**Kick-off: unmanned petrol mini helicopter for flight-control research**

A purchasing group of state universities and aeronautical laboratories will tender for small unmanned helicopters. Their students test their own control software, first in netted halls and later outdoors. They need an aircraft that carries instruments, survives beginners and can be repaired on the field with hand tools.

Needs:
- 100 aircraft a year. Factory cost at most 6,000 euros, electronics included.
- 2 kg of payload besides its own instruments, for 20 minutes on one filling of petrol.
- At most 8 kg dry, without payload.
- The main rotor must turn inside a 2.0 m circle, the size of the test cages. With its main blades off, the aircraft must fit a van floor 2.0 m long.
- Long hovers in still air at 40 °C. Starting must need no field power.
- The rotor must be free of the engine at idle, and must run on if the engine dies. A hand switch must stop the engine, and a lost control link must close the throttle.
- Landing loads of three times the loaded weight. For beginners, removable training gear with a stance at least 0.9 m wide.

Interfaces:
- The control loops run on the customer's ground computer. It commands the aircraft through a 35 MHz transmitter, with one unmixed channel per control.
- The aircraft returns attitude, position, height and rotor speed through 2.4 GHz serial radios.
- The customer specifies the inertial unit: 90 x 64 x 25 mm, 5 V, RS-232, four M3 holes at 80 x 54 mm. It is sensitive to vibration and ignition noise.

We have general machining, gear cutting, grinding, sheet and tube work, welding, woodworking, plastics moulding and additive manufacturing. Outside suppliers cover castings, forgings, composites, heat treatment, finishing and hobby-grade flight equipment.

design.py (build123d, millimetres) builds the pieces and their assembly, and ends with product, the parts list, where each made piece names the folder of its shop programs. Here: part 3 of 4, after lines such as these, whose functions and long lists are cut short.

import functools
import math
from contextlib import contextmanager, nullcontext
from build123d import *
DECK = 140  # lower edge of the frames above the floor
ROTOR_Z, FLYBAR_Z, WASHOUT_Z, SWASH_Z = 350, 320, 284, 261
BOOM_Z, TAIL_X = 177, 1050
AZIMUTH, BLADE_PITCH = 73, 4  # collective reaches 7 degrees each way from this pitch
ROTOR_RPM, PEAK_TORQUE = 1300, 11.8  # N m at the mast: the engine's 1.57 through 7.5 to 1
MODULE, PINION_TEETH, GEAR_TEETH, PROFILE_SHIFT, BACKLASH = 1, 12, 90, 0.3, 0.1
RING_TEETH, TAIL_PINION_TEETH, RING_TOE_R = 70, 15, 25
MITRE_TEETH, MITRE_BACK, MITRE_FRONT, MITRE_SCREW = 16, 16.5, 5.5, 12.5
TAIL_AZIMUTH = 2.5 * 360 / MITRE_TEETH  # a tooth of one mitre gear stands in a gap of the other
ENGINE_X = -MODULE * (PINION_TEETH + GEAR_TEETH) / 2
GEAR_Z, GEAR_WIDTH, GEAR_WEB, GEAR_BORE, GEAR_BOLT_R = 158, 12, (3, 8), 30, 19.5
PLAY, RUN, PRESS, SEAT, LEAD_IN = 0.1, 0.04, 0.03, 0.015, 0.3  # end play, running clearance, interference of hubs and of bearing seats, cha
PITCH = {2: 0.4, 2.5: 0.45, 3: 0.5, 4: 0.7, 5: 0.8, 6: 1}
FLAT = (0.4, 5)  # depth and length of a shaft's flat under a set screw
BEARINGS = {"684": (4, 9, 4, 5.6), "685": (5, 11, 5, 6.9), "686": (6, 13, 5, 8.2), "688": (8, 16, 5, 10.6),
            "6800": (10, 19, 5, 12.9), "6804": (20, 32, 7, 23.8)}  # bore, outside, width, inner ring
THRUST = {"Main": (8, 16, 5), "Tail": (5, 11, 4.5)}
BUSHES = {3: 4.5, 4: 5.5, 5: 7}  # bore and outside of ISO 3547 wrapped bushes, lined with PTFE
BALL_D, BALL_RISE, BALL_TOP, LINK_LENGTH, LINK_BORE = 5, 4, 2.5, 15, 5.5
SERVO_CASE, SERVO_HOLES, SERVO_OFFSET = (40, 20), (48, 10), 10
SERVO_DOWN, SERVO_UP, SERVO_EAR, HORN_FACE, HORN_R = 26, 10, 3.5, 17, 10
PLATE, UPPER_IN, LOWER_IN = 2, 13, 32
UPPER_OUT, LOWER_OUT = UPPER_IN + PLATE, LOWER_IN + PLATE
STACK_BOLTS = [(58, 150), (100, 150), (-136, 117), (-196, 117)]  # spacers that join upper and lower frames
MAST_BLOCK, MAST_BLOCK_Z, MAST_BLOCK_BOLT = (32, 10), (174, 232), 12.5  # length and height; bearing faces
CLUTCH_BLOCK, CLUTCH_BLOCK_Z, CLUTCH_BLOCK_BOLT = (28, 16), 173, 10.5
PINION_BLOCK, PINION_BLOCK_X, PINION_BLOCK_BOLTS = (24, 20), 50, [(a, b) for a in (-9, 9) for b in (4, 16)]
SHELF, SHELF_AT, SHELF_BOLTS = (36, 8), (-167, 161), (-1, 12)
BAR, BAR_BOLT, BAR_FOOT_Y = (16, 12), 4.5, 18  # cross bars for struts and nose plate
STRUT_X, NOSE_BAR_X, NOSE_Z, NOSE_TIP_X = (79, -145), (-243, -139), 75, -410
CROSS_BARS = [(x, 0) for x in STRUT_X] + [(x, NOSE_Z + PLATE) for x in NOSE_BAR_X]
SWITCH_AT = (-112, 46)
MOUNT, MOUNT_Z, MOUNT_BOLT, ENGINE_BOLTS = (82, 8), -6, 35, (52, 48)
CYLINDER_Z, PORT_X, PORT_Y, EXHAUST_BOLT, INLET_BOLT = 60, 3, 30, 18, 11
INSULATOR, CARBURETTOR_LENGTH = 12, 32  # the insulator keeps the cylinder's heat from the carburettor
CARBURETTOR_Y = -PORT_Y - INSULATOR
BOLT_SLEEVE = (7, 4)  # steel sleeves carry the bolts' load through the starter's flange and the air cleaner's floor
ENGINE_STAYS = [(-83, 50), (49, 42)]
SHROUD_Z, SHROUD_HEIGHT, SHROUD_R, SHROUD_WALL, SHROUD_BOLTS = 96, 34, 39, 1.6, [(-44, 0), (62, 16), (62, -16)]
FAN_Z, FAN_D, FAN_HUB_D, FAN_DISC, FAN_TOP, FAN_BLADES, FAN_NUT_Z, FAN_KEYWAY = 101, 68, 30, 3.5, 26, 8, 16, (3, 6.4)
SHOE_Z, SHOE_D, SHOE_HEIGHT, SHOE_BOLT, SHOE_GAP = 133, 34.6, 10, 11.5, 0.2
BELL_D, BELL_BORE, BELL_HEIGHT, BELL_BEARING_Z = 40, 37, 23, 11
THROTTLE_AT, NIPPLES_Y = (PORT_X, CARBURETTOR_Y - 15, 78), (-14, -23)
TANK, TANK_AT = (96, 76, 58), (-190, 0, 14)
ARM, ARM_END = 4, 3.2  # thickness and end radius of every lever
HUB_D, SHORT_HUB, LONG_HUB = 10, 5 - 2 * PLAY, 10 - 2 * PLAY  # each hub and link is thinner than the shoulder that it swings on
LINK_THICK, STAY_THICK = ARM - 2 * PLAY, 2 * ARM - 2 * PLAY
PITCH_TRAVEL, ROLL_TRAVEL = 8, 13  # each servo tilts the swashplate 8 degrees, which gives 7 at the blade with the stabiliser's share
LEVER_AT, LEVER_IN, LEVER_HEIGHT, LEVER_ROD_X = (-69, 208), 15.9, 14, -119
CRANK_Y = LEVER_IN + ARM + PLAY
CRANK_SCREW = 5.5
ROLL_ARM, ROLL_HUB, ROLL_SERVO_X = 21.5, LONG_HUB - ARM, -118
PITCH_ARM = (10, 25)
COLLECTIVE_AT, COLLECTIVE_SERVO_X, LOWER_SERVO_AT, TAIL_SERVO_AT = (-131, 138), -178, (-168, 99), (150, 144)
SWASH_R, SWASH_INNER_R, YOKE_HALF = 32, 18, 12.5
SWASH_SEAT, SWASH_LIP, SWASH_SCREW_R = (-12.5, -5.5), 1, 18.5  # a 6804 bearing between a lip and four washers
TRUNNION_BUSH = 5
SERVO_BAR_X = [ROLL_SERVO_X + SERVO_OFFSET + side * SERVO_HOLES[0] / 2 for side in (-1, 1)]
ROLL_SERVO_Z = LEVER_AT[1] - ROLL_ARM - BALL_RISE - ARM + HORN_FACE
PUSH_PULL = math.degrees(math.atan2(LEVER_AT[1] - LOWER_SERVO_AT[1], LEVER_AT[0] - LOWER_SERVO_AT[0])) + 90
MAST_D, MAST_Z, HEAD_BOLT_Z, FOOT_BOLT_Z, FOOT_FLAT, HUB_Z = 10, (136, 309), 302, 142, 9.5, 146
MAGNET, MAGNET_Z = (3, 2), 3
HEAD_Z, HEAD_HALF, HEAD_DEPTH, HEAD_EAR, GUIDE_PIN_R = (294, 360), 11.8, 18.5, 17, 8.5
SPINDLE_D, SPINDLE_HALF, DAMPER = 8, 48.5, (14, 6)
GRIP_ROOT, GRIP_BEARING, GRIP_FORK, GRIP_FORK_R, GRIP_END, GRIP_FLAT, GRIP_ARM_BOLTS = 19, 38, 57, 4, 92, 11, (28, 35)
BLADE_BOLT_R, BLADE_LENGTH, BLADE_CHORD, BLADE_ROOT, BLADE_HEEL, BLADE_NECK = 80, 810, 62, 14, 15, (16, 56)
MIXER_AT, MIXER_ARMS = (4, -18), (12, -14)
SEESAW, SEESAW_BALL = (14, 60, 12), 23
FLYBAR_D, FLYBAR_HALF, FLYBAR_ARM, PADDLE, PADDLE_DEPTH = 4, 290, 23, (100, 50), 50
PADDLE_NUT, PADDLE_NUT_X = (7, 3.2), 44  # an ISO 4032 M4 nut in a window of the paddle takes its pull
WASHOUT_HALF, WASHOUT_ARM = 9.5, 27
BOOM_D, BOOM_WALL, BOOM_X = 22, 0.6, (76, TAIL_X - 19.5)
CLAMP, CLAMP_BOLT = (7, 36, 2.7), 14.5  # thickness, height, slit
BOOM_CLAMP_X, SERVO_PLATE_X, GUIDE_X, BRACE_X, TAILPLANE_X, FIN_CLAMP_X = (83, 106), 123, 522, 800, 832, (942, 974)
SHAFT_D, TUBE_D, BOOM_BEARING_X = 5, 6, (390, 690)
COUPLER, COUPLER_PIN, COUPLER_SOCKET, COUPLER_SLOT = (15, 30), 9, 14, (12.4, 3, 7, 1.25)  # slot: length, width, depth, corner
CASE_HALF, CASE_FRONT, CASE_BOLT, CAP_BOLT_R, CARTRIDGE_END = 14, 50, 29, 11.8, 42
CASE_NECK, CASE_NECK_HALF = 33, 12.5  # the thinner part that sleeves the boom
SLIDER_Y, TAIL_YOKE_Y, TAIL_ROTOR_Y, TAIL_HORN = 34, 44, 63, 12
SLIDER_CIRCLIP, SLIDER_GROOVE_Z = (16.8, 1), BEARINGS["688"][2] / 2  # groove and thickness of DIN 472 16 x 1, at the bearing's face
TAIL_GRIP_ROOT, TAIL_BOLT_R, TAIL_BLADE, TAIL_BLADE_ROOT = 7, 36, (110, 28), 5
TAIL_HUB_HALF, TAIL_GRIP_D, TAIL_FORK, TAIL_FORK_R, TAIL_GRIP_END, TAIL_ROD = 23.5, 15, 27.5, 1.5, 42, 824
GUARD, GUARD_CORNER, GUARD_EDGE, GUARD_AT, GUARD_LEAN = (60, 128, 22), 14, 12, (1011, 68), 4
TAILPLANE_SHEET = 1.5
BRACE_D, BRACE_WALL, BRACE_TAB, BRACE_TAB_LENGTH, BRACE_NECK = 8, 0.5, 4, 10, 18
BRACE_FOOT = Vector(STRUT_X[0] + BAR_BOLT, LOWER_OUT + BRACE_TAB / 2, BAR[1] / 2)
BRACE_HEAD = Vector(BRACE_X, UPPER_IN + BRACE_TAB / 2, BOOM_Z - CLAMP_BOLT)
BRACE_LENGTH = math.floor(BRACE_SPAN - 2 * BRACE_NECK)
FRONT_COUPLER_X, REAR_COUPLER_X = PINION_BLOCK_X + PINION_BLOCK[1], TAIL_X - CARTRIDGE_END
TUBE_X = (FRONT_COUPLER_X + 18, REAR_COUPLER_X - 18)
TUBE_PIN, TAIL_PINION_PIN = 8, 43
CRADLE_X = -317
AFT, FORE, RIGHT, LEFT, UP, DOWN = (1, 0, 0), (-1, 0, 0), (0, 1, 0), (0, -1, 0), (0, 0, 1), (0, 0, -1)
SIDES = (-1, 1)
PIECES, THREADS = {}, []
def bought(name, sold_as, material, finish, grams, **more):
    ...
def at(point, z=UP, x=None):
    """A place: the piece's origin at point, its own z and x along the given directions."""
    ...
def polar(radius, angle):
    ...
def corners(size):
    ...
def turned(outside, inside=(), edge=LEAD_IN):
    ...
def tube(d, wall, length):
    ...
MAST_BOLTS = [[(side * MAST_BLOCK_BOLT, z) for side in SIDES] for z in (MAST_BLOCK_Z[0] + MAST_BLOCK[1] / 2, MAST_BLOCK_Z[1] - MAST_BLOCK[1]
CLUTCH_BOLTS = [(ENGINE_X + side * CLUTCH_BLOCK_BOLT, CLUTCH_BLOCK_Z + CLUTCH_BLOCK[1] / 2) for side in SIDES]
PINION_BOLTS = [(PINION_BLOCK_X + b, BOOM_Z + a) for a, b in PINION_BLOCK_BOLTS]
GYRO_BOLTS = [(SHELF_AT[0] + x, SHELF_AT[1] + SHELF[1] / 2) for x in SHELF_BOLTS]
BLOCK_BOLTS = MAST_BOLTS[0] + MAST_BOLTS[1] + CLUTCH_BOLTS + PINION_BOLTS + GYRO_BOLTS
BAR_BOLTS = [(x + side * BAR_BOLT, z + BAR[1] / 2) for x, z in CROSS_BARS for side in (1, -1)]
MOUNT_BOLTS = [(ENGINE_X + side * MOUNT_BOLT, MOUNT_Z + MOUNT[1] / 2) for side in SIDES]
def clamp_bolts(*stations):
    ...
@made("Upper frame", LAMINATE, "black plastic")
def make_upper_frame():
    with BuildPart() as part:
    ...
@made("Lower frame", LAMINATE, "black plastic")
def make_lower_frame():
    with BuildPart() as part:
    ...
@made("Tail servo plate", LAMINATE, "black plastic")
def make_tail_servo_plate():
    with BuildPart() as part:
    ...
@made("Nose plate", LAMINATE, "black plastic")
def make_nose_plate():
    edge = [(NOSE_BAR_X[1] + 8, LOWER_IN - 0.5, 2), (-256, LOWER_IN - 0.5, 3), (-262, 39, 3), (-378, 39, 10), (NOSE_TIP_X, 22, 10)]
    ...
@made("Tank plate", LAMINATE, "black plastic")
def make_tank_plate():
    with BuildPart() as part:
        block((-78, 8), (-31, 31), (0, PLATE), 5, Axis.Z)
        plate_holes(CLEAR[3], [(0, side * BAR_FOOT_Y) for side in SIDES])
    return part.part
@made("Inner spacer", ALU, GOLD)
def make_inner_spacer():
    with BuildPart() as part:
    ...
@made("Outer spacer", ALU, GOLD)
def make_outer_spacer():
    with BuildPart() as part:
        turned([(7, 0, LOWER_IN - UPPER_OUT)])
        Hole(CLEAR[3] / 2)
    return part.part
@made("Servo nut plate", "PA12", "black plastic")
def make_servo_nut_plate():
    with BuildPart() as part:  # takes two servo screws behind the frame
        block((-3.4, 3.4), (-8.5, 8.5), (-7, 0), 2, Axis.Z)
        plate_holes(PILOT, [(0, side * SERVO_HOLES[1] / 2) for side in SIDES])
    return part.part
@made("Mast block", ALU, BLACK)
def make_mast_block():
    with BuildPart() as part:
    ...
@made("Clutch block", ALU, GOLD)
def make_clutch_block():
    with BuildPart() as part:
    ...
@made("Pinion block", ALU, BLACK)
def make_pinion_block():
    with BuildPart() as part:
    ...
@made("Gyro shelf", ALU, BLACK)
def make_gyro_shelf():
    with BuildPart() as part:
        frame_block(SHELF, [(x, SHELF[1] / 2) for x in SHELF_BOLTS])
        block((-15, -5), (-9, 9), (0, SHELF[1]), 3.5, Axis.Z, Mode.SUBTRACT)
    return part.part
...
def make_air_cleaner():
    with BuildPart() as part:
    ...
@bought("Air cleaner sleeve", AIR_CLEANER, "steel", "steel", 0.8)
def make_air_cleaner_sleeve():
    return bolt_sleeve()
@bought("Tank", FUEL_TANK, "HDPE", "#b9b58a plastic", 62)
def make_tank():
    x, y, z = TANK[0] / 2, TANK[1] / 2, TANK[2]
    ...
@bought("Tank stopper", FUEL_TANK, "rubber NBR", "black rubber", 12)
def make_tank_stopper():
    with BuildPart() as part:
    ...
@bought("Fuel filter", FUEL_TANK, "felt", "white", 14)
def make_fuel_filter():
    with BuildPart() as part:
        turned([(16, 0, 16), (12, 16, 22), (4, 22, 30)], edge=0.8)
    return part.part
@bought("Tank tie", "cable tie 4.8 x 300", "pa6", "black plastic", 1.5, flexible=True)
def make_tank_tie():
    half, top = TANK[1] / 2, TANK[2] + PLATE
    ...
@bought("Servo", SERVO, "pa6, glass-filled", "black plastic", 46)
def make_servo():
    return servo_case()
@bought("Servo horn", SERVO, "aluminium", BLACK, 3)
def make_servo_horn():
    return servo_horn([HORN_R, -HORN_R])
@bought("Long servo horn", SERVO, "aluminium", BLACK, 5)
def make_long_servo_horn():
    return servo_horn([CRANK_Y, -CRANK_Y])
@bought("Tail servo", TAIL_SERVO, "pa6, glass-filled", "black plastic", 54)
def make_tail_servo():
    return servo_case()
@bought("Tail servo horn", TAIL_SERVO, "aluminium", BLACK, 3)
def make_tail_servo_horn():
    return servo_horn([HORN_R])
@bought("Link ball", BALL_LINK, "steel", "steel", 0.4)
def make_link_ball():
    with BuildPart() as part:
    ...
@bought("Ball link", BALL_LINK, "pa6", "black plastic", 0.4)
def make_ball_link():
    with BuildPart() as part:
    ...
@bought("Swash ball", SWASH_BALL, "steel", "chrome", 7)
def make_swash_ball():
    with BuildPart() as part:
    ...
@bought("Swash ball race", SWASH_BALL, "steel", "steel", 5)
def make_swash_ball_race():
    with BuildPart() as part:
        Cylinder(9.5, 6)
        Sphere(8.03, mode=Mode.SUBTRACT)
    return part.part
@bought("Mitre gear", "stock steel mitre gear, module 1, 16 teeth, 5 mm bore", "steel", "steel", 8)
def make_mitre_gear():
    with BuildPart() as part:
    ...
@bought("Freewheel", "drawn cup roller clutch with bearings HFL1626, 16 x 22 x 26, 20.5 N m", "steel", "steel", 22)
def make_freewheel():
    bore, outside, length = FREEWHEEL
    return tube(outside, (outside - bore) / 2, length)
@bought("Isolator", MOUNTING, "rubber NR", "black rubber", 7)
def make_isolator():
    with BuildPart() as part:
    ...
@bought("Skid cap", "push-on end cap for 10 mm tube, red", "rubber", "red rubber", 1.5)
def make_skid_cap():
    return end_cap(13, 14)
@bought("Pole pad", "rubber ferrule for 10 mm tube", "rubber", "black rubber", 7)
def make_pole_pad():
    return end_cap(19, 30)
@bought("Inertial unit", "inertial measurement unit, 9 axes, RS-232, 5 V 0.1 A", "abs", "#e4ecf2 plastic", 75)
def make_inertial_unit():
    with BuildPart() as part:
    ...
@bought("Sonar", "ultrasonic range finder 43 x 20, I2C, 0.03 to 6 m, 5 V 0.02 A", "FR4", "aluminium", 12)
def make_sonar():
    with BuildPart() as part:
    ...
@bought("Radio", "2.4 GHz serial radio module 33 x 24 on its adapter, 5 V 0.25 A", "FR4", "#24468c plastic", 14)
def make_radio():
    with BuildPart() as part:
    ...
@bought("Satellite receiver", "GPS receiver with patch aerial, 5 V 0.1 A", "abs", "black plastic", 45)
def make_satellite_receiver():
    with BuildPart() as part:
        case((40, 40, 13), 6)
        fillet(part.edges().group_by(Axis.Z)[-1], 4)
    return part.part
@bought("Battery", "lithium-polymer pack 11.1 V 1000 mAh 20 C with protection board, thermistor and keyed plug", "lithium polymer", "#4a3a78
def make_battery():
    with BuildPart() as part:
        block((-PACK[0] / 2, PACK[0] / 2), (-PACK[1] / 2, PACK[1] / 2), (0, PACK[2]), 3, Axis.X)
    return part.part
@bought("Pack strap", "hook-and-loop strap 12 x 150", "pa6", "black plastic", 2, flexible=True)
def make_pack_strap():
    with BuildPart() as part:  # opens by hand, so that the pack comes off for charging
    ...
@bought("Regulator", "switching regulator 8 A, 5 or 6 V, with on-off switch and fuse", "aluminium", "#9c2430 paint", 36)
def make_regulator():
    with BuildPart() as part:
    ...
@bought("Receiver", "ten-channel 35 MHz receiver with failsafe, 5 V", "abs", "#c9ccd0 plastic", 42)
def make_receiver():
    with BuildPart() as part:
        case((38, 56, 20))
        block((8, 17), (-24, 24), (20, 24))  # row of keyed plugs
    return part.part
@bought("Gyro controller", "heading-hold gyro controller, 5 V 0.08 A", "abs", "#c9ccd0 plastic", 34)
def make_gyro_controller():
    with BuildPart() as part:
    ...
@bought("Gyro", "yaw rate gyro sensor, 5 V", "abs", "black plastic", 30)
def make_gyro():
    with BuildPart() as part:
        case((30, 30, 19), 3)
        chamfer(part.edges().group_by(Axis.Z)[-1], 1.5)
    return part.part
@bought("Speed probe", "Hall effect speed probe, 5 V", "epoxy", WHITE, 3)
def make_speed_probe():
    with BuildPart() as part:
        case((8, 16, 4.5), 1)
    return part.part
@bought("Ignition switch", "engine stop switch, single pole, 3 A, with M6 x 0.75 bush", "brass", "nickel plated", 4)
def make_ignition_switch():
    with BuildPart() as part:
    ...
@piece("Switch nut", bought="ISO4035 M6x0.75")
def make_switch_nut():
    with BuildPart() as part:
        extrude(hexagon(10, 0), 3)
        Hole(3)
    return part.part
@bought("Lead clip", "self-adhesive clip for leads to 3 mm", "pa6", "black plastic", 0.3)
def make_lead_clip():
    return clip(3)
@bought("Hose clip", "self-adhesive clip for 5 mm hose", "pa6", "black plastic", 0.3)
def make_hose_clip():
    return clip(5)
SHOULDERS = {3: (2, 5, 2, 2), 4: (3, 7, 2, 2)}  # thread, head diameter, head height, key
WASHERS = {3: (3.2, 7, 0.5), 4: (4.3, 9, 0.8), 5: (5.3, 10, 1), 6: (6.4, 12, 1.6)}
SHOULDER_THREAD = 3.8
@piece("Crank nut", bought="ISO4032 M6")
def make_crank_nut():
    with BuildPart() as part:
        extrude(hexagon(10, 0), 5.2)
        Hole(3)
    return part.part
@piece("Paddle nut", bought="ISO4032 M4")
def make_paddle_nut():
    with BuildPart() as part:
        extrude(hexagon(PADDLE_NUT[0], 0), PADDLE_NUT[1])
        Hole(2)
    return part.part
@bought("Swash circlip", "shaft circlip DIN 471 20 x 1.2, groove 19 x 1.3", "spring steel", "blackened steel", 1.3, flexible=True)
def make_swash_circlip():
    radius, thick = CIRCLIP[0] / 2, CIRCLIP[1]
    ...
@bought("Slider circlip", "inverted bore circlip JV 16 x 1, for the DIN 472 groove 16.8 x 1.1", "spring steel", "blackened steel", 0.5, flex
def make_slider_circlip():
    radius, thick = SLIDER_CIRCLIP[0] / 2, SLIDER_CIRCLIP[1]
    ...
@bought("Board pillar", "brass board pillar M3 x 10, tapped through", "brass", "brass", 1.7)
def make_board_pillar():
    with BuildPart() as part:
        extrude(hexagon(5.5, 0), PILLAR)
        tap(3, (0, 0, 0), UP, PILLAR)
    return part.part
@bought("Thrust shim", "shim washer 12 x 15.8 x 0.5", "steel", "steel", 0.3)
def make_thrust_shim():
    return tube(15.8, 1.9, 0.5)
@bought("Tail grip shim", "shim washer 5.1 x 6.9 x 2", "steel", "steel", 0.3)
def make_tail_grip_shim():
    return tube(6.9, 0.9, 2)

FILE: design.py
@bought("Clutch shim", "shim washer 5.1 x 6.9 x 1", "steel", "steel", 0.15)
def make_clutch_shim():
    return tube(6.9, 0.9, BELL_BEARING_Z - SHOE_HEIGHT)  # keeps the bell off the shoes


@bought("Flybar shim", "shim washer 4.1 x 5.7 x 1", "steel", "steel", 0.1)
def make_flybar_shim():
    return tube(5.7, 0.8, 1)


def make_washer(d):
    bore, outside, thick = WASHERS[d]
    return tube(outside, (outside - bore) / 2, thick)


def make_pin(d, length):
    with BuildPart() as part:
        turned([(d, 0, length)], edge=0.1 * d)
    return part.part


def make_inner_ring(size):
    bore, _, width, ring = BEARINGS[size]
    return tube(ring, (ring - bore) / 2, width)


def make_outer_ring(size):
    _, outside, width, ring = BEARINGS[size]
    return tube(outside, (outside - ring) / 2 - 0.2, width)


def make_thrust_seat(size):
    """The race with the larger bore, which faces the hub, and the caged balls."""
    bore, outside, width = THRUST[size]
    with BuildPart() as part:
        turned([(outside - PLAY, 0, 1.5), (outside - 1, 1.5, width - 1.5)], [(bore + 2.4, 0, 0.3), (bore + 0.3, 0.3, width - 1.5)], edge=0)
    return part.part


def make_thrust_race(size):
    bore, outside, _ = THRUST[size]
    return tube(outside - 0.4, (outside - 0.4 - bore) / 2, 1.5)


# ======== Assembly: each copy is entered once, with its place, its body and its step of the order

PLACES, BODIES, ORDER, JOINS, JOINTS, LOOPS, COUPLES, DRIVES, CABLES = {}, {"frame": []}, [[]], [], [], [], [], [], []
FLIP = Rot(180, 0, 0)
BUSH_PAIR = [(4, 4, FLIP), (4, 4, Pos(0, 0, LONG_HUB))]
ROTOR = Rot(0, 0, AZIMUTH)
TAIL = Pos(TAIL_X, 0, BOOM_Z)
TAIL_ROTOR = TAIL * at((0, 0, 0), RIGHT) * Rot(0, 0, TAIL_AZIMUTH)


def spot(place, point=(0, 0, 0)):
    return (place * Pos(point)).position


def heading(place, way=UP):
    return spot(place, way) - spot(place)


def world(point):
    return list(Vector(point) + (0, 0, DECK))


def copy(name, place, body="frame"):
    PLACES.setdefault(name, []).append(Pos(0, 0, DECK) * place)
    BODIES.setdefault(body, []).append(f"{name}-{len(PLACES[name])}")
    return BODIES[body][-1]


def copies(name, part):
    return [place * part for place in PLACES[name]]


def put(names, way, travel):
    """Without a travel, way is a path of several moves from the place outward."""
    ORDER[-1].append({"put": list(names), **({"from": list(Vector(way).normalized()), "travel": travel} if travel else {"path": way})})
    return names


def fit(name, place, body="frame", way=UP, travel=15, **joins):
    """Puts one copy in from way, in its own axes; each further word joins it to a copy that is there."""
    new, = put([copy(name, place, body)], heading(place, way), travel)
    JOINS.extend([new, other, how] for how, other in joins.items())
    return new


@contextmanager
def aside(name, way, travel=None):
    """What is fitted within is built on the bench, and goes in as one."""
    ORDER.append([])
    yield
    steps = ORDER.pop()
    ORDER[-1].append({"group": name, "steps": steps})
    put(["@" + name], way, travel)


def screw(kind, d, length, place, body="frame", room=1):
    """Cap screws are of class 12.9. Every thread in metal that has no lock nut, pivots and the crank nut too, gets medium thread locker."""
    standard = {"Cap": "ISO4762 M", "Button": "ISO7380 M", "Set": "ISO4026 M", "Tapping": "TAPPING "}[kind]
    name = f"{kind} screw {d}x{length}"
    PIECES[name] = {"bought": f"{standard}{d}x{length}"}
    return fit(name, place, body, travel=length + room)


def set_on_flat(place, body):
    """A set screw that bears on the flat of a shaft; place lies on the shaft's axis and looks at the flat."""
    screw("Set", 3, 4, place * Pos(0, 0, SHAFT_D / 2 - FLAT[0] + 4), body)


def washer(d, place, body="frame", travel=5):
    PIECES[f"Washer {d}"] = {"bought": f"ISO7089 M{d}"}
    return fit(f"Washer {d}", place, body, travel=travel)


def washered(kind, d, length, place, body="frame"):
    washer(d, place, body)
    screw(kind, d, length, place * Pos(0, 0, WASHERS[d][2]), body)


def lock_nut(d, place, body, travel):
    PIECES[f"Lock nut {d}"] = {"bought": f"ISO10511 M{d}"}
    fit(f"Lock nut {d}", place, body, travel=travel)


def bolt(d, length, place, grip, body="frame"):
    screw("Cap", d, length, place, body)
    lock_nut(d, place * Pos(0, 0, -grip) * FLIP, body, length - grip + 1)


def blade_bolt(d, length, place, grip, body):
    """Its plain shank runs through the blade and both tines."""
    name, shank, under = f"Blade bolt {d}x{length}", grip - 0.5, place * Pos(0, 0, -grip) * FLIP
    PIECES[name] = {"bought": f"shanked socket head blade bolt M{d} x {length}, class 12.9, plain for {shank} mm", "material": "steel", "finish": "blackened steel",
                    "threads": [{"male": True, "d": d, "pitch": PITCH[d], "from": [0, 0, -shank], "to": [0, 0, -length]}]}
    fit(name, place, body, travel=length + 1)
    washer(d, under, body, length - grip + 1)
    lock_nut(d, under * Pos(0, 0, WASHERS[d][2]), body, length - grip)

def bush(d, length, place, body, seat):
    """A bush that is pressed in flush with the face at place."""
    name = f"Bush {d}x{length}"
    PIECES[name] = {"bought": f"wrapped composite bush {d} x {BUSHES[d]} x {length}", "material": "mild steel strip with sintered bronze and PTFE lining",
                    "finish": "tin-plated steel"}
    fit(name, place * Pos(0, 0, -length), body, travel=length + 1, press=seat)


def bushed(name, place, body, bushes, way=UP):
    """A lever that gets its bushes (bore, length, face in its own axes) on the bench."""
    with aside(f"bushed {name.lower()} {len(PLACES.get(name, ())) + 1}", heading(place, way), 15):
        seat = fit(name, place, body)
        for d, length, face in bushes:
            bush(d, length, place * face, body, seat)


def pivot(d, length, place, body):
    name, size = f"Shoulder screw {d}x{length}", SHOULDERS[d][0]
    PIECES[name] = {"bought": f"low-head shoulder screw {d} x {length}, M{size}", "material": "steel", "finish": "steel",
                    "threads": [{"male": True, "d": size, "pitch": PITCH[size], "from": [0, 0, 0], "to": [0, 0, -SHOULDER_THREAD]}]}
    return fit(name, place, body, travel=length + 5)


def pin(d, length, place, body, tight_in):
    """A dowel pin with its middle at place."""
    PIECES[f"Pin {d}x{length}"] = {"bought": f"ISO2338 {d}x{length}"}
    return fit(f"Pin {d}x{length}", place * Pos(0, 0, -length / 2), body, travel=length + 1, press=tight_in)


def bearing(size, place, inner_body, outer_body, seat=None, travel=8):
    """A ball bearing that goes down onto place; gives its two rings."""
    names = [f"Bearing {size} {ring}" for ring in ("inner", "outer")]
    PIECES.update({name: {"bought": f"BEARING {size}"} for name in names})
    inner, outer = put([copy(names[0], place, inner_body), copy(names[1], place, outer_body)], heading(place), travel)
    if seat:
        JOINS.append([outer, seat, "press"])
    return inner, outer


def thrust_bearing(size, place, seat_body, race_body, travel):
    bore, outside, width = THRUST[size]
    names = [f"{size} thrust seat", f"{size} thrust race"]
    PIECES.update({name: {"bought": f"thrust ball bearing {bore} x {outside} x {width}", "material": "steel", "finish": "steel"} for name in names})
    put([copy(names[0], place, seat_body), copy(names[1], place * Pos(0, 0, width - 1.5), race_body)], heading(place), travel)


def journals(shaft, *bearings, how="press"):
    """Inner rings that are fast on their shaft. All other shafts slide through dry, between collars, and pull out for service."""
    JOINS.extend([inner, shaft, how] for inner, _ in bearings)


def tie(name, place, *held):
    band = copy(name, place)
    ORDER[-1].append({"put": [band], "in_place": "tied"})
    JOINS.extend([band, other, "tie"] for other in held)


def joint(name, on, point, axis, span=None, kind="hinge"):
    """The joint that moves the body of the same name, by span each way."""
    JOINTS.append({"name": name, "type": kind, "on": on, "moves": name, "at": world(point), "axis": list(Vector(axis).normalized()),
                   **({"range": span if isinstance(span, dict) else [-span, span]} if span else {})})


def servo(name, on, place, turn, span, horn="Servo horn", case="Servo", rating=(0.4, 285), nut_ways=((), ())):
    """A servo with its horn turned to the middle of its travel, and its four screws; nut_ways lead the two nut plates in."""
    parts = put([copy(case, place, on), copy(horn, place * Rot(0, 0, turn), name)], heading(place), 30)
    joint(name, on, spot(place, (0, 0, SERVO_UP)), heading(place), span)
    DRIVES.append({"joint": name, "by": parts, "rated": round(rating[0] * 0.75, 2), "peak": rating[0], "speed": rating[1]})
    if on == "frame":
        for side, way in zip(SIDES, nut_ways):
            nuts = copy("Servo nut plate", place * Pos(side * SERVO_HOLES[0] / 2 - SERVO_OFFSET, 0, -PLATE))
            put([nuts], [tuple(heading(place, DOWN) * 3), *way], None)
        servo_screws(place, on, ("Tapping", 2.9, 13))


def servo_screws(place, on, fixing):
    for x, y in corners(SERVO_HOLES):
        screw(*fixing, place * Pos(x - SERVO_OFFSET, y, SERVO_EAR), on)


def ball_centre(end):
    return spot(end[1], (0, 0, BALL_RISE))


def ball_link(body, end, toward):
    """Screws a link on its rod; end is the body and the seat that its ball will be screwed to."""
    way = (toward - ball_centre(end)).normalized()
    face = heading(end[1]) - way * heading(end[1]).dot(way)
    put([copy("Ball link", at(ball_centre(end), face, way), body), copy("Link ball", end[1] * Pos(0, 0, BALL_RISE), end[0])], -way, 10)


def ball_screw(end, room=1):
    screw("Cap", 2, 10, end[1] * Pos(0, 0, BALL_RISE + BALL_TOP), end[0], room)


def pushrod(name, rod, first, second, way=None, later=None):
    """A rod with a ball link at each end, between two seats; the end named later is left unscrewed."""
    a, b = ball_centre(first), ball_centre(second)
    middle, guided = at((a + b) / 2, b - a), rod == "Tail rod"
    with nullcontext() if guided else aside(name, way or heading(first[1]) + heading(second[1]), 8):
        if guided:
            sleeve = fit(rod, middle * Pos(0, 0, -TAIL_ROD / 2), name, travel=TAIL_ROD + 60)
            for turn in (Location(), FLIP):
                fit("Tail rod end", middle * turn * Pos(0, 0, TAIL_ROD / 2), name, travel=22, glue=sleeve)
        else:
            fit(rod, middle, name)
        ball_link(name, first, b)
        ball_link(name, second, a)
    for end in (first, second):
        if end is not later:
            ball_screw(end)
    joint(name, first[0], a, b - a, {"tilt": [-45, 45], "lean": [-45, 45], "turn": [-15, 15]}, "ball")
    LOOPS.append({"between": [name, second[0]], "type": "ball", "at": world(b), "axis": list(heading(second[1]))})


def hinged_link(name, link, liner, on, hinge, axis, end, way):
    """A link that swings on a pin at one end and holds a ball at the other, so that it also carries the ball round."""
    down = (ball_centre(end) - hinge).normalized()
    with aside(name, way, 10):
        eye = at(hinge, axis, down)
        bush(*liner, eye * Pos(0, 0, liner[1] / 2), name, fit(link, eye, name))
        fit("Link stud", at(ball_centre(end) - down * (LINK_LENGTH - 1.5), down), name, travel=8)
        ball_link(name, end, hinge)
    joint(name, on, hinge, axis)
    LOOPS.append({"between": [name, end[0]], "type": "ball", "at": world(ball_centre(end)), "axis": list(heading(end[1]))})


def beside(point, y):
    """A seat at (x, z) that faces outward on the side where y lies."""
    return at((point[0], y, point[1]), (0, y, 0))


def plate(y):
    """The place of a side plate whose right face lies at y."""
    return at((0, y, 0), LEFT)


def frame_screws(points, y):
    for point in points:
        screw("Button", 3, 8, beside(point, y))


def build_upper_frames():
    """Each block is screwed to the left frame as it goes in."""
    frames = [fit("Upper frame", plate(-UPPER_IN))]
    for k, face in enumerate((at((0, 0, MAST_BLOCK_Z[0]), DOWN), at((0, 0, MAST_BLOCK_Z[1])))):
        with aside(f"mast block {k + 1}", RIGHT, 30):
            seat = fit("Mast block", face * Pos(0, 0, -MAST_BLOCK[1]))
            bearing("6800", face * Pos(0, 0, -5), "main rotor", "frame", seat)
        frame_screws(MAST_BOLTS[k], -UPPER_OUT)

    with aside("tail pinion", RIGHT, 30):
        line = at((0, 0, BOOM_Z), AFT, DOWN)
        seat = fit("Pinion block", line * Pos(0, 0, PINION_BLOCK_X))
        for place in (Pos(0, 0, PINION_BLOCK_X + 5) * FLIP, Pos(0, 0, FRONT_COUPLER_X - 5)):
            bearing("685", line * place, "tail drive", "frame", seat)
        shaft = fit("Pinion shaft", line, "tail drive", travel=45)
        fit("Tail pinion", line, "tail drive", DOWN, 25)
        fit("Tail coupler", line * Pos(0, 0, FRONT_COUPLER_X), "tail drive", travel=17)
        for z in (TAIL_PINION_PIN, FRONT_COUPLER_X + COUPLER_PIN):
            pin(2, 10, line * at((0, 0, z), AFT), "tail drive", shaft)
    frame_screws(PINION_BOLTS, -UPPER_OUT)

    fit("Gyro shelf", Pos(SHELF_AT[0], 0, SHELF_AT[1]), way=RIGHT)
    frame_screws(GYRO_BOLTS, -UPPER_OUT)
    with aside("pitch yoke", RIGHT, 15):
        yoke = fit("Pitch yoke", Pos(0, 0, LEVER_AT[1]), "pitch yoke")
        for side in SIDES:
            fit("Yoke trunnion", at((0, 0, LEVER_AT[1]), (0, side, 0)), "pitch yoke", travel=8)
            pin(2, 8, Pos(0, side * 9.5, LEVER_AT[1]), "pitch yoke", yoke)
    hinged_link("swash stay", "Swash stay", (4, 6), "pitch yoke", Vector(SWASH_R, 0, LEVER_AT[1]), RIGHT, swash_seat(0), RIGHT)
    pivot(4, 8, at((SWASH_R, -ARM, LEVER_AT[1]), RIGHT), "pitch yoke")

    with aside("main gear", DOWN, 35):
        hub = fit("Gear hub", Pos(0, 0, HUB_Z), "main rotor")
        fit("Freewheel", Pos(0, 0, HUB_Z), "main rotor", travel=28, press=hub)
        fit("Freewheel sleeve", ROTOR * Pos(0, 0, HUB_Z), "main rotor", DOWN, 28)
        fit("Main gear", Pos(0, 0, GEAR_Z), "main rotor")
        for k in range(4):
            washered("Cap", 3, 10, Pos(*polar(GEAR_BOLT_R, 45 + 90 * k), GEAR_Z + GEAR_WEB[1]), "main rotor")
        fit("Hub spacer", Pos(0, 0, MAST_BLOCK_Z[0] - 2), "main rotor")
    fit("Mast", ROTOR * Pos(0, 0, MAST_Z[0]), "main rotor", travel=100)
    fit("Foot collar", ROTOR * Pos(0, 0, FOOT_BOLT_Z), "main rotor", DOWN)
    bolt(3, 25, ROTOR * at((0, FOOT_FLAT, FOOT_BOLT_Z), RIGHT), 2 * FOOT_FLAT, "main rotor")
    collar_place = ROTOR * Pos(0, 0, MAST_BLOCK_Z[1])
    collar = fit("Magnet collar", collar_place, "main rotor", travel=80)
    screw("Set", 3, 4, collar_place * at((0, 9, MAGNET_Z), RIGHT), "main rotor")
    PIECES["Magnet"] = {"bought": f"MAGNET {MAGNET[0]}x{MAGNET[1]}"}
    fit("Magnet", collar_place * at((0, -6.7, MAGNET_Z), LEFT), "main rotor", travel=3, glue=collar)
    fit("Speed probe", Pos(14.5, 0, MAST_BLOCK_Z[1]), glue="Mast block-2")

    with aside("clutch bell", [(-3, 0, 0), (0, 40, 0)]):
        face, bell_place = at((ENGINE_X, 0, CLUTCH_BLOCK_Z), DOWN), Pos(ENGINE_X, 0, SHOE_Z)
        bell = fit("Clutch bell", bell_place, "bell")
        fit("Clutch liner", bell_place, "bell", DOWN, glue=bell)
        bearing("685", bell_place * Pos(0, 0, BELL_BEARING_Z + 5) * FLIP, "crank", "bell", bell, 18)
        pinion = fit("Engine pinion", bell_place * Pos(0, 0, BELL_HEIGHT) * Rot(0, 0, 180 / PINION_TEETH), "bell", press=bell)
        with aside("clutch block", UP, 10):
            seat = fit("Clutch block", face * Pos(0, 0, -CLUTCH_BLOCK[1]))
            bearing("685", face * Pos(0, 0, -13), "crank", "frame", seat, 15)
            journals(pinion, bearing("688", face * Pos(0, 0, -5), "bell", "frame", seat))
    frame_screws(CLUTCH_BOLTS, -UPPER_OUT)
    frames.append(fit("Upper frame", plate(UPPER_OUT), way=DOWN))
    frame_screws(BLOCK_BOLTS, UPPER_OUT)
    for side, frame in zip(SIDES, frames):
        fit("Frame bush", beside(COLLECTIVE_AT, side * UPPER_OUT) * FLIP, way=DOWN, press=frame)

    joint("main rotor", "frame", (0, 0, LEVER_AT[1]), DOWN)
    joint("bell", "frame", (ENGINE_X, 0, CLUTCH_BLOCK_Z), UP)
    joint("tail drive", "frame", (PINION_BLOCK_X, 0, BOOM_Z), FORE)
    COUPLES.append({"follows": "bell", "drive": "main rotor", "ratio": GEAR_TEETH / PINION_TEETH, "between": ["Engine pinion-1", "Main gear-1"]})
    COUPLES.append({"follows": "tail drive", "drive": "main rotor", "ratio": RING_TEETH / TAIL_PINION_TEETH, "between": ["Tail pinion-1", "Main gear-1"]})

def build_engine():
    crank_line, ports = Pos(ENGINE_X, 0, 0), Pos(PORT_X, 0, CYLINDER_Z)
    with aside("engine", DOWN, 60):
        parts = put([copy("Engine", crank_line), copy("Crankshaft", crank_line, "crank"), copy("Plug cap", crank_line * Pos(114, 0, CYLINDER_Z)),
                     copy("Ignition coil", crank_line * Pos(33, 0, 6))], UP, 10)
        fit("Engine plate", crank_line * Pos(0, 0, MOUNT_Z), way=DOWN)
        put([copy("Starter", crank_line * Pos(0, 0, MOUNT_Z)), copy("Starter handle", crank_line * Pos(40, -14, MOUNT_Z - 18) * Rot(15, 0, 0)),
             *(copy("Starter sleeve", crank_line * at((x, y, MOUNT_Z), DOWN)) for x, y in corners(ENGINE_BOLTS))], DOWN, 10)
        for x, y in corners(ENGINE_BOLTS):
            screw("Cap", 4, 20, crank_line * at((x, y, MOUNT_Z - BOLT_SLEEVE[1]), DOWN))
        fit("Fan", crank_line * Pos(0, 0, FAN_Z), "crank", travel=30)
        washer(6, crank_line * Pos(0, 0, FAN_Z + FAN_NUT_Z), "crank")
        fit("Crank nut", crank_line * Pos(0, 0, FAN_Z + FAN_NUT_Z + WASHERS[6][2]), "crank", travel=20)
        fit("Fan shroud", crank_line * Pos(0, 0, SHROUD_Z), travel=40)
        for x, y in SHROUD_BOLTS:
            screw("Cap", 3, 10, crank_line * Pos(x, y, SHROUD_Z + 4))
        with aside("clutch shoes", UP, 10):
            shoes = fit("Clutch shoe disc", crank_line * Pos(0, 0, SHOE_Z), "crank")
            spindle = fit("Clutch spindle", crank_line * Pos(0, 0, SHOE_Z), "crank", press=shoes)
            fit("Clutch pilot", crank_line * Pos(0, 0, SHOE_Z), "crank", DOWN, press=spindle)
            fit("Clutch shim", crank_line * Pos(0, 0, SHOE_Z + SHOE_HEIGHT), "crank", travel=48)
        for side in SIDES:
            screw("Cap", 3, 12, crank_line * Pos(0, side * SHOE_BOLT, SHOE_Z + SHOE_HEIGHT - 3.5), "crank")
    joint("crank", "frame", (ENGINE_X, 0, CYLINDER_Z), UP)
    COUPLES.append({"follows": "crank", "drive": "bell", "ratio": 1, "between": [shoes, "Clutch liner-1"], "friction": True})
    DRIVES.append({"joint": "main rotor", "by": parts[:2], "rated": 10, "peak": PEAK_TORQUE, "speed": ROTOR_RPM * 6})  # rated: less the tail's share and the gears' loss

    for x, z in STACK_BOLTS:
        fit("Inner spacer", at((x, -UPPER_IN, z), RIGHT), way=RIGHT)
    for side in SIDES:
        for point in STACK_BOLTS:
            fit("Outer spacer", beside(point, side * UPPER_OUT))
        if side > 0:
            with aside("right lower frame", RIGHT, 20):
                fit("Lower frame", plate(LOWER_OUT))
                fit("Ignition switch", beside(SWITCH_AT, LOWER_IN), way=DOWN, travel=20)
                fit("Switch nut", beside(SWITCH_AT, LOWER_OUT), travel=20)
        else:
            fit("Lower frame", plate(-LOWER_IN))
        for point in STACK_BOLTS:
            washered("Button", 3, 30, beside(point, side * LOWER_OUT))
        for point in MOUNT_BOLTS + ENGINE_STAYS:
            washered("Button", 4, 12, beside(point, side * LOWER_OUT))
        for x, z in CROSS_BARS:
            if side < 0:
                fit("Cross bar", Pos(x, 0, z), way=RIGHT, travel=70)
            frame_screws([point for point in BAR_BOLTS[1:] if math.dist(point, (x, z)) < BAR[0]], side * LOWER_OUT)

    fit("Silencer", ports * Pos(0, PORT_Y, 0), way=RIGHT)
    fit("Inlet insulator", ports * Pos(0, -PORT_Y, 0), way=LEFT)
    put([copy("Carburettor", ports * Pos(0, CARBURETTOR_Y, 0)), copy("Throttle lever", at(THROTTLE_AT, UP, LEFT), "throttle")], LEFT, 15)
    joint("throttle", "frame", THROTTLE_AT, UP)
    mouth = ports * Pos(0, CARBURETTOR_Y - CARBURETTOR_LENGTH, 0)
    sleeves = [mouth * at((side * INLET_BOLT, 0, 0), LEFT) for side in SIDES]
    put([copy("Air cleaner", mouth), *(copy("Air cleaner sleeve", place) for place in sleeves)], LEFT, 15)
    for side, place in zip(SIDES, sleeves):
        screw("Cap", 5, 55, ports * at((0, PORT_Y + 46, side * EXHAUST_BOLT), RIGHT))
        screw("Cap", 4, 55, place * Pos(0, 0, BOLT_SLEEVE[1]))


def build_nose():
    fit("Nose plate", Pos(0, 0, NOSE_Z), way=DOWN)
    for x in NOSE_BAR_X:
        for side in SIDES:
            screw("Button", 3, 8, at((x, side * BAR_FOOT_Y, NOSE_Z), DOWN))
    shelf = fit("Tank plate", Pos(STRUT_X[1], 0, BAR[1]), way=FORE, travel=40)
    for side in SIDES:
        screw("Button", 3, 6, Pos(STRUT_X[1], side * BAR_FOOT_Y, BAR[1] + PLATE))
    mouth = at(Vector(TANK_AT) + (-TANK[0] / 2 - 5, 0, TANK[2] / 2), FORE)
    tank, *_ = put([copy("Tank", Pos(TANK_AT)), copy("Tank stopper", mouth), copy("Fuel filter", at(Vector(TANK_AT) + (32, 0, 9.5), FORE))], FORE, 120)
    tie("Tank tie", Pos(TANK_AT[0], 0, BAR[1]), tank, shelf)
    cradle = fit("Receiver cradle", Pos(CRADLE_X, 0, NOSE_Z + PLATE), glue="Nose plate-1")
    for name, side in (("Gyro controller", -1), ("Receiver", 1)):
        fit(name, Pos(CRADLE_X + side * 27, 0, NOSE_Z + PLATE + 12), travel=20, glue=cradle)


def swash_seat(angle):
    return "swashplate", Rot(0, 0, angle) * at((SWASH_R - BALL_RISE, 0, SWASH_Z), AFT)


def build_controls():
    lever, lever_z, outer = "collective lever", LEVER_AT[1], CRANK_Y + ARM
    swash = Pos(0, 0, SWASH_Z)
    with aside("swashplate", UP, 70):
        ring = fit("Swash outer ring", swash, "swashplate")
        rings = bearing("6804", swash * Pos(0, 0, SWASH_SEAT[1]) * FLIP, "swash spinner", "swashplate", ring)
        for k in range(4):
            washered("Button", 3, 6, swash * at((*polar(SWASH_SCREW_R, 90 * k), SWASH_SEAT[0]), DOWN), "swashplate")
        spinner = fit("Swash inner ring", swash * ROTOR, "swash spinner", travel=20)
        journals(spinner, rings)
        fit("Swash circlip", swash * Pos(0, 0, SWASH_SEAT[0]) * FLIP, "swash spinner", travel=5, snap=spinner)
        race, _ = put([copy("Swash ball race", swash, "swash spinner"), copy("Swash ball", swash, "swash lift")], UP, 10)
        JOINS.append([race, spinner, "press"])
    ball_screw(swash_seat(0))
    joint("swash lift", "frame", spot(swash), UP, 7, "slide")
    joint("swashplate", "swash lift", spot(swash), UP, kind="ball")
    joint("swash spinner", "swashplate", spot(swash), UP)

    fit("Inner spacer", at((LEVER_AT[0], -UPPER_IN, lever_z), RIGHT), way=FORE)
    for side in SIDES:
        washer(4, beside(LEVER_AT, side * UPPER_OUT))
        bushed("Lever side", beside(LEVER_AT, side * LEVER_IN), lever, [(4, 4, Pos(0, 0, ARM)), (SHAFT_D, TRUNNION_BUSH, Pos(-LEVER_AT[0], 0, ARM))])
    bushed("Pitch crank", at((LEVER_AT[0], outer, lever_z), LEFT), "pitch crank", [(4, 4, FLIP)], DOWN)
    washer(4, beside(LEVER_AT, outer + 2 * PLAY))
    washer(4, beside(LEVER_AT, -CRANK_Y - 2 * PLAY))
    pivot(4, 8, beside(LEVER_AT, -UPPER_IN), "frame")
    pivot(4, 12, beside(LEVER_AT, UPPER_IN), "frame")
    lean = (PITCH_ARM[0], 0, PITCH_ARM[1])
    arm = fit("Yoke arm", at((0, CRANK_Y, lever_z), RIGHT, lean), "pitch yoke")
    pin(2, 10, at((0, CRANK_Y + ARM / 2, lever_z), (lean[2], 0, -lean[0])), "pitch yoke", arm)
    joint(lever, "frame", (LEVER_AT[0], 0, lever_z), RIGHT)
    joint("pitch crank", "frame", (LEVER_AT[0], CRANK_Y + 2, lever_z), RIGHT)
    joint("pitch yoke", lever, (0, 0, lever_z), RIGHT)
    pushrod("yoke rod", "Lever rod", ("pitch crank", beside((LEVER_AT[0] + lean[0], lever_z + lean[2]), outer)),
            ("pitch yoke", beside((lean[0], lever_z + lean[2]), outer)))

    # The roll servo hangs upside down in the lever's nose, so that collective does not stir its crank.
    roll_z, roll_place = lever_z - ROLL_ARM, at((ROLL_SERVO_X, 0, ROLL_SERVO_Z), DOWN, FORE)
    with aside("roll servo", FORE, 60):
        servo("roll", lever, roll_place, 90, ROLL_TRAVEL, "Long servo horn")
        for x in SERVO_BAR_X:
            fit("Servo bar", Pos(x, 0, ROLL_SERVO_Z), lever, travel=30)
        servo_screws(roll_place, lever, ("Button", 3, 8))
    for side in SIDES:
        for x in SERVO_BAR_X:
            screw("Button", 3, 10, beside((x, lever_z), side * (LEVER_IN + ARM)), lever)
    horn = "roll", Pos(ROLL_SERVO_X, CRANK_Y, roll_z - BALL_RISE)
    with aside("roll crank", RIGHT, 15):
        bushed("Roll crank", at((-ROLL_ARM, outer + ROLL_HUB, lever_z), LEFT, DOWN), "roll crank", BUSH_PAIR, DOWN)
        pushrod("roll rod", "Roll rod", horn, ("roll crank", beside((-ROLL_ARM, roll_z), CRANK_Y + ROLL_HUB) * FLIP), DOWN, later=horn)
    ball_screw(horn, room=0)
    pivot(4, 10, beside((-ROLL_ARM, lever_z), LEVER_IN + ARM), lever)
    joint("roll crank", lever, (-ROLL_ARM, outer, lever_z), RIGHT)
    pushrod("side swash rod", "Swash rod", ("roll crank", beside((0, lever_z), outer + ROLL_HUB)), swash_seat(90))
    pushrod("front swash rod", "Swash rod", ("pitch yoke", at((BALL_RISE - SWASH_R, 0, lever_z), FORE)), swash_seat(180))

    # The collective servo pushes and pulls a cross shaft, whose two arms lift the lever's nose.
    x, z = COLLECTIVE_AT
    fit("Collective shaft", at((x, 0, z), RIGHT), "collective shaft", travel=45)
    joint("collective shaft", "frame", (x, 0, z), RIGHT)
    for side, hand, name in zip(SIDES, ("left", "right"), ("Collective arm", "Collective crank")):
        place = beside(COLLECTIVE_AT, side * outer) * FLIP
        fit(name, place, "collective shaft", DOWN)
        set_on_flat(place * at((0, 0, CRANK_SCREW), FORE), "collective shaft")
        pushrod(f"{hand} lever rod", "Lever rod", ("collective shaft", beside((LEVER_ROD_X, z), side * outer)), (lever, beside((LEVER_ROD_X, lever_z), side * outer)))

    fit("Gyro", Pos(SHELF_AT[0] - 2, 0, SHELF_AT[1] + SHELF[1]), glue="Gyro shelf-1")
    servo("collective", "frame", at((COLLECTIVE_SERVO_X, UPPER_OUT, z), RIGHT, FORE), 90, 21)
    servo("pitch", "frame", beside(LOWER_SERVO_AT, LOWER_OUT), -PUSH_PULL, PITCH_TRAVEL, nut_ways=([(-70, 0, 70)], [(0, -51, 0), (0, 0, 90)]))
    for side, level in zip(SIDES, ("lower", "upper")):
        pushrod(f"{level} collective rod", "Collective servo rod", ("collective", beside((COLLECTIVE_SERVO_X, z + side * HORN_R), UPPER_OUT + HORN_FACE)),
                ("collective shaft", beside((x, z + side * HORN_R), outer)))
    for side, level in zip(SIDES, ("lower", "upper")):
        dx, dz = polar(side * HORN_R, PUSH_PULL)
        pushrod(f"{level} pitch rod", "Pitch servo rod", ("pitch", Pos(dx, 0, dz) * beside(LOWER_SERVO_AT, LOWER_OUT + HORN_FACE)),
                ("pitch crank", Pos(dx, 0, dz) * beside(LEVER_AT, outer)))

    servo("throttle servo", "frame", beside(LOWER_SERVO_AT, -LOWER_OUT), 90, 37.5, nut_ways=([(-70, 0, 70)], [(0, 0, 90)]))
    pushrod("throttle rod", "Throttle rod", ("throttle servo", Pos(0, 0, -HORN_R) * beside(LOWER_SERVO_AT, -LOWER_OUT - HORN_FACE)),
            ("throttle", Pos(THROTTLE_AT) * Pos(0, -HORN_R, 7)))


def build_head():
    rotor, hub = "main rotor", ROTOR * Pos(0, 0, ROTOR_Z)
    halves = [(name, ROTOR * Rot(0, 0, turn)) for name, turn in (("A", 0), ("B", 180))]
    arm_face = WASHOUT_HALF + PLAY

    fit("Washout base", ROTOR * Pos(0, 0, WASHOUT_Z), "washout", travel=35)
    joint("washout", rotor, (0, 0, WASHOUT_Z), UP, 4.5, "slide")
    for name, half in halves:
        arm = f"washout arm {name}"
        joint(arm, "washout", spot(half, (0, -arm_face - 2, WASHOUT_Z)), heading(half, RIGHT))
        inner_ring = "swash spinner", half * at((SWASH_INNER_R - BALL_RISE, 0, SWASH_Z), AFT)
        with aside(arm, heading(half, LEFT), 8):
            bushed("Washout arm", half * at((0, -arm_face - SHORT_HUB, WASHOUT_Z), RIGHT), arm, [(4, 4, Pos(0, 0, SHORT_HUB))], DOWN)
            hinged_link(f"washout link {name}", "Washout link", (3, 3), arm, spot(half, (SWASH_INNER_R, 0, WASHOUT_Z)), heading(half, RIGHT), inner_ring, heading(half, AFT))
            pivot(3, 4, half * at((SWASH_INNER_R, -ARM / 2, WASHOUT_Z), RIGHT), arm)
        pivot(4, 5, half * at((0, -WASHOUT_HALF, WASHOUT_Z), LEFT), "washout")
        ball_screw(inner_ring)

    with aside("rotor head", UP, 40):
        head = fit("Head block", hub, rotor)
        fit("Seesaw", ROTOR * Pos(0, 0, FLYBAR_Z), "teeter", RIGHT, 45)
        for name, half in halves:
            pin(2, 24, half * at((GUIDE_PIN_R, 0, HEAD_Z[0] - 6), DOWN), rotor, head)
            bush(4, 4, half * at((HEAD_HALF, 0, FLYBAR_Z), AFT), rotor, head)
            pivot(4, 5, half * at((SEESAW[0] / 2, 0, FLYBAR_Z), AFT), "teeter")
            bearing("684", half * at((0, 4 - SEESAW[1] / 2, FLYBAR_Z), LEFT), "flybar", "teeter", "Seesaw-1")
            fit("Damper", half * at((HEAD_EAR - DAMPER[1], 0, ROTOR_Z), AFT), rotor, travel=8)
        fit("Flybar", ROTOR * at((0, 0, FLYBAR_Z), RIGHT), "flybar", travel=FLYBAR_HALF + 35)
        fit("Spindle", hub * at((0, 0, 0), AFT), rotor, travel=70)
        fit("Head button", Pos(0, 0, HEAD_Z[1]), rotor)
        screw("Button", 3, 8, Pos(0, 0, HEAD_Z[1] + 3.5), rotor)
        for name, half in halves:
            grip, feathered = f"grip {name}", half * Pos(0, 0, ROTOR_Z) * Rot(-BLADE_PITCH, 0, 0)
            span = feathered * at((0, 0, 0), AFT, RIGHT)
            fit("Damper spacer", span * Pos(0, 0, HEAD_EAR), rotor, travel=35)
            with aside(grip, heading(span), 35):
                seat = fit("Blade grip", span, grip)
                bearing("688", span * Pos(0, 0, GRIP_ROOT + 5) * FLIP, rotor, grip, seat)
                fit("Grip sleeve", span * Pos(0, 0, GRIP_ROOT + 5), rotor, travel=70)
                bearing("688", span * Pos(0, 0, GRIP_BEARING), rotor, grip, seat, 56)
                fit("Thrust shim", span * Pos(0, 0, GRIP_BEARING + 5), grip, travel=52)
                thrust_bearing("Main", span * Pos(0, 0, GRIP_BEARING + 5.5), grip, rotor, 52)
                fit("Grip arm", feathered, grip, LEFT)
                for x in GRIP_ARM_BOLTS:
                    screw("Button", 3, 8, feathered * at((x, -GRIP_FLAT - ARM, 0), LEFT), grip)
            washered("Cap", 5, 10, span * Pos(0, 0, SPINDLE_HALF), rotor)
            joint(grip, rotor, spot(span, (0, 0, 31)), -heading(span))
    bolt(3, 25, ROTOR * at((0, HEAD_DEPTH / 2, HEAD_BOLT_Z), RIGHT), HEAD_DEPTH, rotor)
    joint("teeter", rotor, (0, 0, FLYBAR_Z), heading(ROTOR, AFT), 15)
    JOINTS[-1]["holds_by"] = "load"  # the bar's spin and the air on its paddles set its tilt
    joint("flybar", "teeter", (0, 0, FLYBAR_Z), heading(ROTOR, RIGHT))

    for name, half in halves:
        grip, mixer, feathered = f"grip {name}", f"mixer {name}", half * Pos(0, 0, ROTOR_Z) * Rot(-BLADE_PITCH, 0, 0)
        seat = feathered * at((*MIXER_AT, 0), LEFT)
        bushed("Mixing arm", seat * Pos(0, 0, PLAY), mixer, BUSH_PAIR)
        pivot(4, 10, seat, grip)
        joint(mixer, grip, spot(seat, (0, 0, 2)), heading(seat))
        from_swash, from_seesaw = ((mixer, seat * Pos(x, 0, PLAY + ARM)) for x in MIXER_ARMS)
        pushrod(f"mixer link {name}", "Link stud", from_seesaw, ("teeter", half * at((-SEESAW[0] / 2, -SEESAW_BALL, FLYBAR_Z), FORE)), UP)
        pushrod(f"blade rod {name}", "Blade rod", from_swash, ("swash spinner", half * at((0, BALL_RISE - SWASH_INNER_R, SWASH_Z), LEFT)), UP)
        fit("Main blade", feathered * Pos(BLADE_BOLT_R, 0, 0), grip, AFT, 35)
        blade_bolt(5, 30, feathered * Pos(BLADE_BOLT_R, 0, GRIP_FLAT), 2 * GRIP_FLAT, grip)

    for name, half in halves:
        end = half * Pos(0, -SEESAW[1] / 2, FLYBAR_Z)
        fit("Flybar shim", end * at((0, 0, 0), LEFT), "flybar", travel=FLYBAR_HALF)
        fit("Flybar arm", end * Pos(0, -1, 0), "flybar", LEFT, FLYBAR_HALF)
        screw("Set", 3, 4, end * at((6, -4.5, 0), AFT), "flybar")
        root = half * at((0, PADDLE_DEPTH - FLYBAR_HALF, FLYBAR_Z), UP, LEFT)
        fit("Paddle nut", root * at((0, 0, 0), FORE), "flybar", DOWN, PADDLE_DEPTH + 5)  # locks the paddle's angle
        with aside(f"paddle {name}", heading(root, AFT), PADDLE_DEPTH + 2):
            fit("Paddle", root, "flybar")
            fit("Paddle nut", root * at((PADDLE_NUT_X, 0, 0), AFT, UP), "flybar", AFT, 10)
        pushrod(f"paddle rod {name}", "Paddle rod", (f"washout arm {name}", half * at((-WASHOUT_ARM, -arm_face, WASHOUT_Z), RIGHT)),
                ("flybar", half * at((-FLYBAR_ARM, -BALL_RISE, FLYBAR_Z), RIGHT)), heading(half, FORE))


def build_tail_rotor():
    rotor, line = "tail rotor", TAIL_ROTOR
    with aside("pitch slider", RIGHT, 45):
        ring_place = TAIL * at((0, SLIDER_Y, 0), LEFT)
        ring = fit("Pitch ring", ring_place, "pitch ring")
        bearing("688", ring_place * Pos(0, 0, -SLIDER_GROOVE_Z), "tail slider", "pitch ring", ring)
        fit("Slider circlip", ring_place * Pos(0, 0, SLIDER_GROOVE_Z), "pitch ring", travel=5, snap=ring)
        sleeve = fit("Pitch sleeve", line * Pos(0, 0, SLIDER_Y), "tail slider", DOWN)
        fit("Tail yoke", line * Pos(0, 0, TAIL_YOKE_Y) * FLIP, "tail slider", DOWN, press=sleeve)
    joint("tail slider", rotor, spot(line, (0, 0, SLIDER_Y)), RIGHT, 6, "slide")
    joint("pitch ring", "tail slider", spot(line, (0, 0, SLIDER_Y)), RIGHT)

    hub = line * Pos(0, 0, TAIL_ROTOR_Y)
    halves = [(name, hub * Rot(0, 0, turn)) for name, turn in (("A", 0), ("B", 180))]
    inner_face = TAIL_GRIP_ROOT - LINK_THICK - PLAY
    with aside("tail hub", RIGHT, 35):
        hub_place = hub * at((0, 0, 0), AFT, RIGHT)
        fit("Tail hub", hub_place, rotor)
        for name, half in halves:
            grip, span = f"tail grip {name}", half * at((0, 0, 0), AFT, RIGHT)
            with aside(grip, heading(span), 20):
                seat = fit("Tail grip", span, grip)
                bearing("685", span * Pos(0, 0, 12) * FLIP, rotor, grip, seat)
                fit("Tail grip shim", span * Pos(0, 0, 12), rotor, travel=32)
                bearing("685", span * Pos(0, 0, 14), rotor, grip, seat, 30)
                thrust_bearing("Tail", span * Pos(0, 0, 19), grip, rotor, 25)
            washered("Cap", 3, 6, span * Pos(0, 0, TAIL_HUB_HALF), rotor)
            joint(grip, rotor, spot(span, (0, 0, 13)), heading(span))
    set_on_flat(hub_place * at((0, 0, 0), AFT), rotor)
    for name, half in halves:
        grip, link = f"tail grip {name}", f"tail link {name}"
        fit("Tail link", half * at((inner_face, TAIL_HORN, 0), AFT, DOWN), link, RIGHT, 8)
        pivot(3, 4, half * at((TAIL_GRIP_ROOT, TAIL_HORN, 0), FORE), grip)
        joint(link, grip, spot(half, (inner_face + 2, TAIL_HORN, 0)), heading(half, AFT))
        seat = half * at((inner_face - PLAY, TAIL_HORN, TAIL_YOKE_Y - TAIL_ROTOR_Y), AFT)
        pivot(3, 4, seat, "tail slider")
        LOOPS.append({"between": [link, "tail slider"], "at": world(spot(seat, (0, 0, 2))), "axis": list(heading(seat))})
        fit("Tail blade", half * Pos(TAIL_BOLT_R, 0, 0) * FLIP, grip, AFT)
        blade_bolt(3, 20, half * Pos(TAIL_BOLT_R, 0, TAIL_GRIP_D / 2), TAIL_GRIP_D, grip)


def build_boom():
    drive, boom_line = "tail drive", at((0, 0, BOOM_Z), AFT, DOWN)
    inward = TAIL * at((0, 0, 0), FORE, DOWN)

    def clamp(x, up):
        way = UP if x > GUIDE_X else DOWN
        fit("Boom clamp", at((x, 0, BOOM_Z), AFT, up), way=way, travel=min(abs(x - end) for end in BOOM_X) + 10, clamp="Boom-1")

    with aside("boom", AFT, 70):
        fit("Boom", at((BOOM_X[0], 0, BOOM_Z), AFT))
        fit("Rod guide", at((GUIDE_X - 4.5, 0, BOOM_Z), AFT), travel=520, glue="Boom-1")
        for x in (*BOOM_CLAMP_X[::-1], BRACE_X, TAILPLANE_X, *FIN_CLAMP_X):
            clamp(x, RIGHT if x == TAILPLANE_X else UP)
        with aside("drive tube", AFT, 960):
            shaft = fit("Drive tube", boom_line * Pos(0, 0, TUBE_X[0]), drive)
            for x in BOOM_BEARING_X:
                with aside(f"boom bearing at {x}", AFT, TUBE_X[1] - x + 10):
                    seat = fit("Bearing carrier", boom_line * Pos(0, 0, x - 2), press="Boom-1")
                    journals(shaft, bearing("686", boom_line * Pos(0, 0, x), drive, "frame", seat), how="glue")
            for x in (TUBE_X[0] + TUBE_PIN, TUBE_X[1] - TUBE_PIN):
                pin(2, 10, Pos(x, 0, BOOM_Z), drive, shaft)
        with aside("input cartridge", AFT, 60):
            seat = fit("Input cartridge", TAIL * at((0, 0, 0), FORE))
            for place in (Pos(0, 0, MITRE_BACK + 5) * FLIP, Pos(0, 0, CARTRIDGE_END - 5)):
                bearing("685", inward * place, drive, "frame", seat)
            shaft = fit("Input shaft", inward, drive, travel=40)
            fit("Mitre gear", inward, drive, DOWN)
            set_on_flat(inward * at((0, 0, MITRE_SCREW), AFT), drive)
            fit("Tail coupler", inward * Pos(0, 0, CARTRIDGE_END), drive, travel=17)
            pin(2, 10, inward * at((0, 0, CARTRIDGE_END + COUPLER_PIN), AFT), drive, shaft)
    for point in clamp_bolts(*BOOM_CLAMP_X):
        bolt(3, 35, beside(point, -UPPER_OUT), 2 * UPPER_OUT)

    with aside("tail gearbox", AFT, 40):
        fit("Tail case", TAIL)
        gear_place = TAIL * at((0, 0, 0), LEFT) * Rot(0, 0, -TAIL_AZIMUTH - 90)
        with aside("tail shaft", LEFT, 90):
            fit("Tail shaft", TAIL_ROTOR, "tail rotor")
            fit("Mitre gear", gear_place, "tail rotor", travel=20)
            set_on_flat(gear_place * at((0, 0, MITRE_SCREW), AFT), "tail rotor")
            fit("Tail shaft spacer", TAIL_ROTOR * Pos(0, 0, -MITRE_FRONT), "tail rotor", travel=80)
        for side in SIDES:
            face = TAIL * at((0, side * CASE_HALF, 0), (0, side, 0))
            with aside(f"tail case cap {side + 2}", heading(face), 60):
                seat = fit("Tail case cap", face)
                bearing("685", face * Pos(0, 0, MITRE_BACK - CASE_HALF + 5) * FLIP, "tail rotor", "frame", seat, 12)
            for k in range(4):
                screw("Cap", 2, 6, face * Pos(*polar(CAP_BOLT_R, 45 + 90 * k), 2.5))
    for side in SIDES:
        screw("Button", 3, 8, TAIL * at((-CASE_BOLT, side * CASE_NECK_HALF, 0), (0, side, 0)))
    joint("tail rotor", "frame", spot(TAIL), RIGHT)
    COUPLES.append({"follows": "tail rotor", "drive": drive, "ratio": 1, "between": ["Mitre gear-2", "Mitre gear-1"]})
    build_tail_rotor()

    fin = fit("Fin", TAIL * plate(-UPPER_IN))
    for point in clamp_bolts(*FIN_CLAMP_X):
        bolt(3, 35, beside(point, -UPPER_OUT), 2 * UPPER_IN + PLATE)
    guard = Pos(GUARD_AT[0], 0, GUARD_AT[1]) * plate(-UPPER_IN - PLATE / 2) * Rot(0, 0, GUARD_LEAN)
    for turn in (0, 180):
        fit("Fin guard", guard * Rot(0, turn, 0), glue=fin)
    fit("Tailplane", Pos(TAILPLANE_X, 0, BOOM_Z + UPPER_IN))
    for side in SIDES:
        bolt(3, 35, Pos(TAILPLANE_X, side * CLAMP_BOLT, BOOM_Z + UPPER_IN + TAILPLANE_SHEET), 2 * UPPER_IN + TAILPLANE_SHEET)
        foot, head = (Vector(p.X, side * p.Y, p.Z) for p in (BRACE_FOOT, BRACE_HEAD))
        with aside(f"brace {side + 2}", (0, side, 0), 15):
            brace = fit("Brace", at((foot + head) / 2, head - foot) * Pos(0, 0, -BRACE_LENGTH / 2))
            fit("Brace end", at(foot, head - foot, (0, side, 0)), way=DOWN, glue=brace)
            fit("Brace end", at(head, foot - head, (0, -side, 0)), way=DOWN, glue=brace)
        screw("Cap", 3, 12, beside((foot.X, foot.Z), side * (LOWER_OUT + BRACE_TAB)))
    low, high = clamp_bolts(BRACE_X)
    bolt(3, 40, beside(low, -UPPER_IN - BRACE_TAB), 2 * (UPPER_IN + BRACE_TAB))
    bolt(3, 30, beside(high, -UPPER_IN), 2 * UPPER_IN)
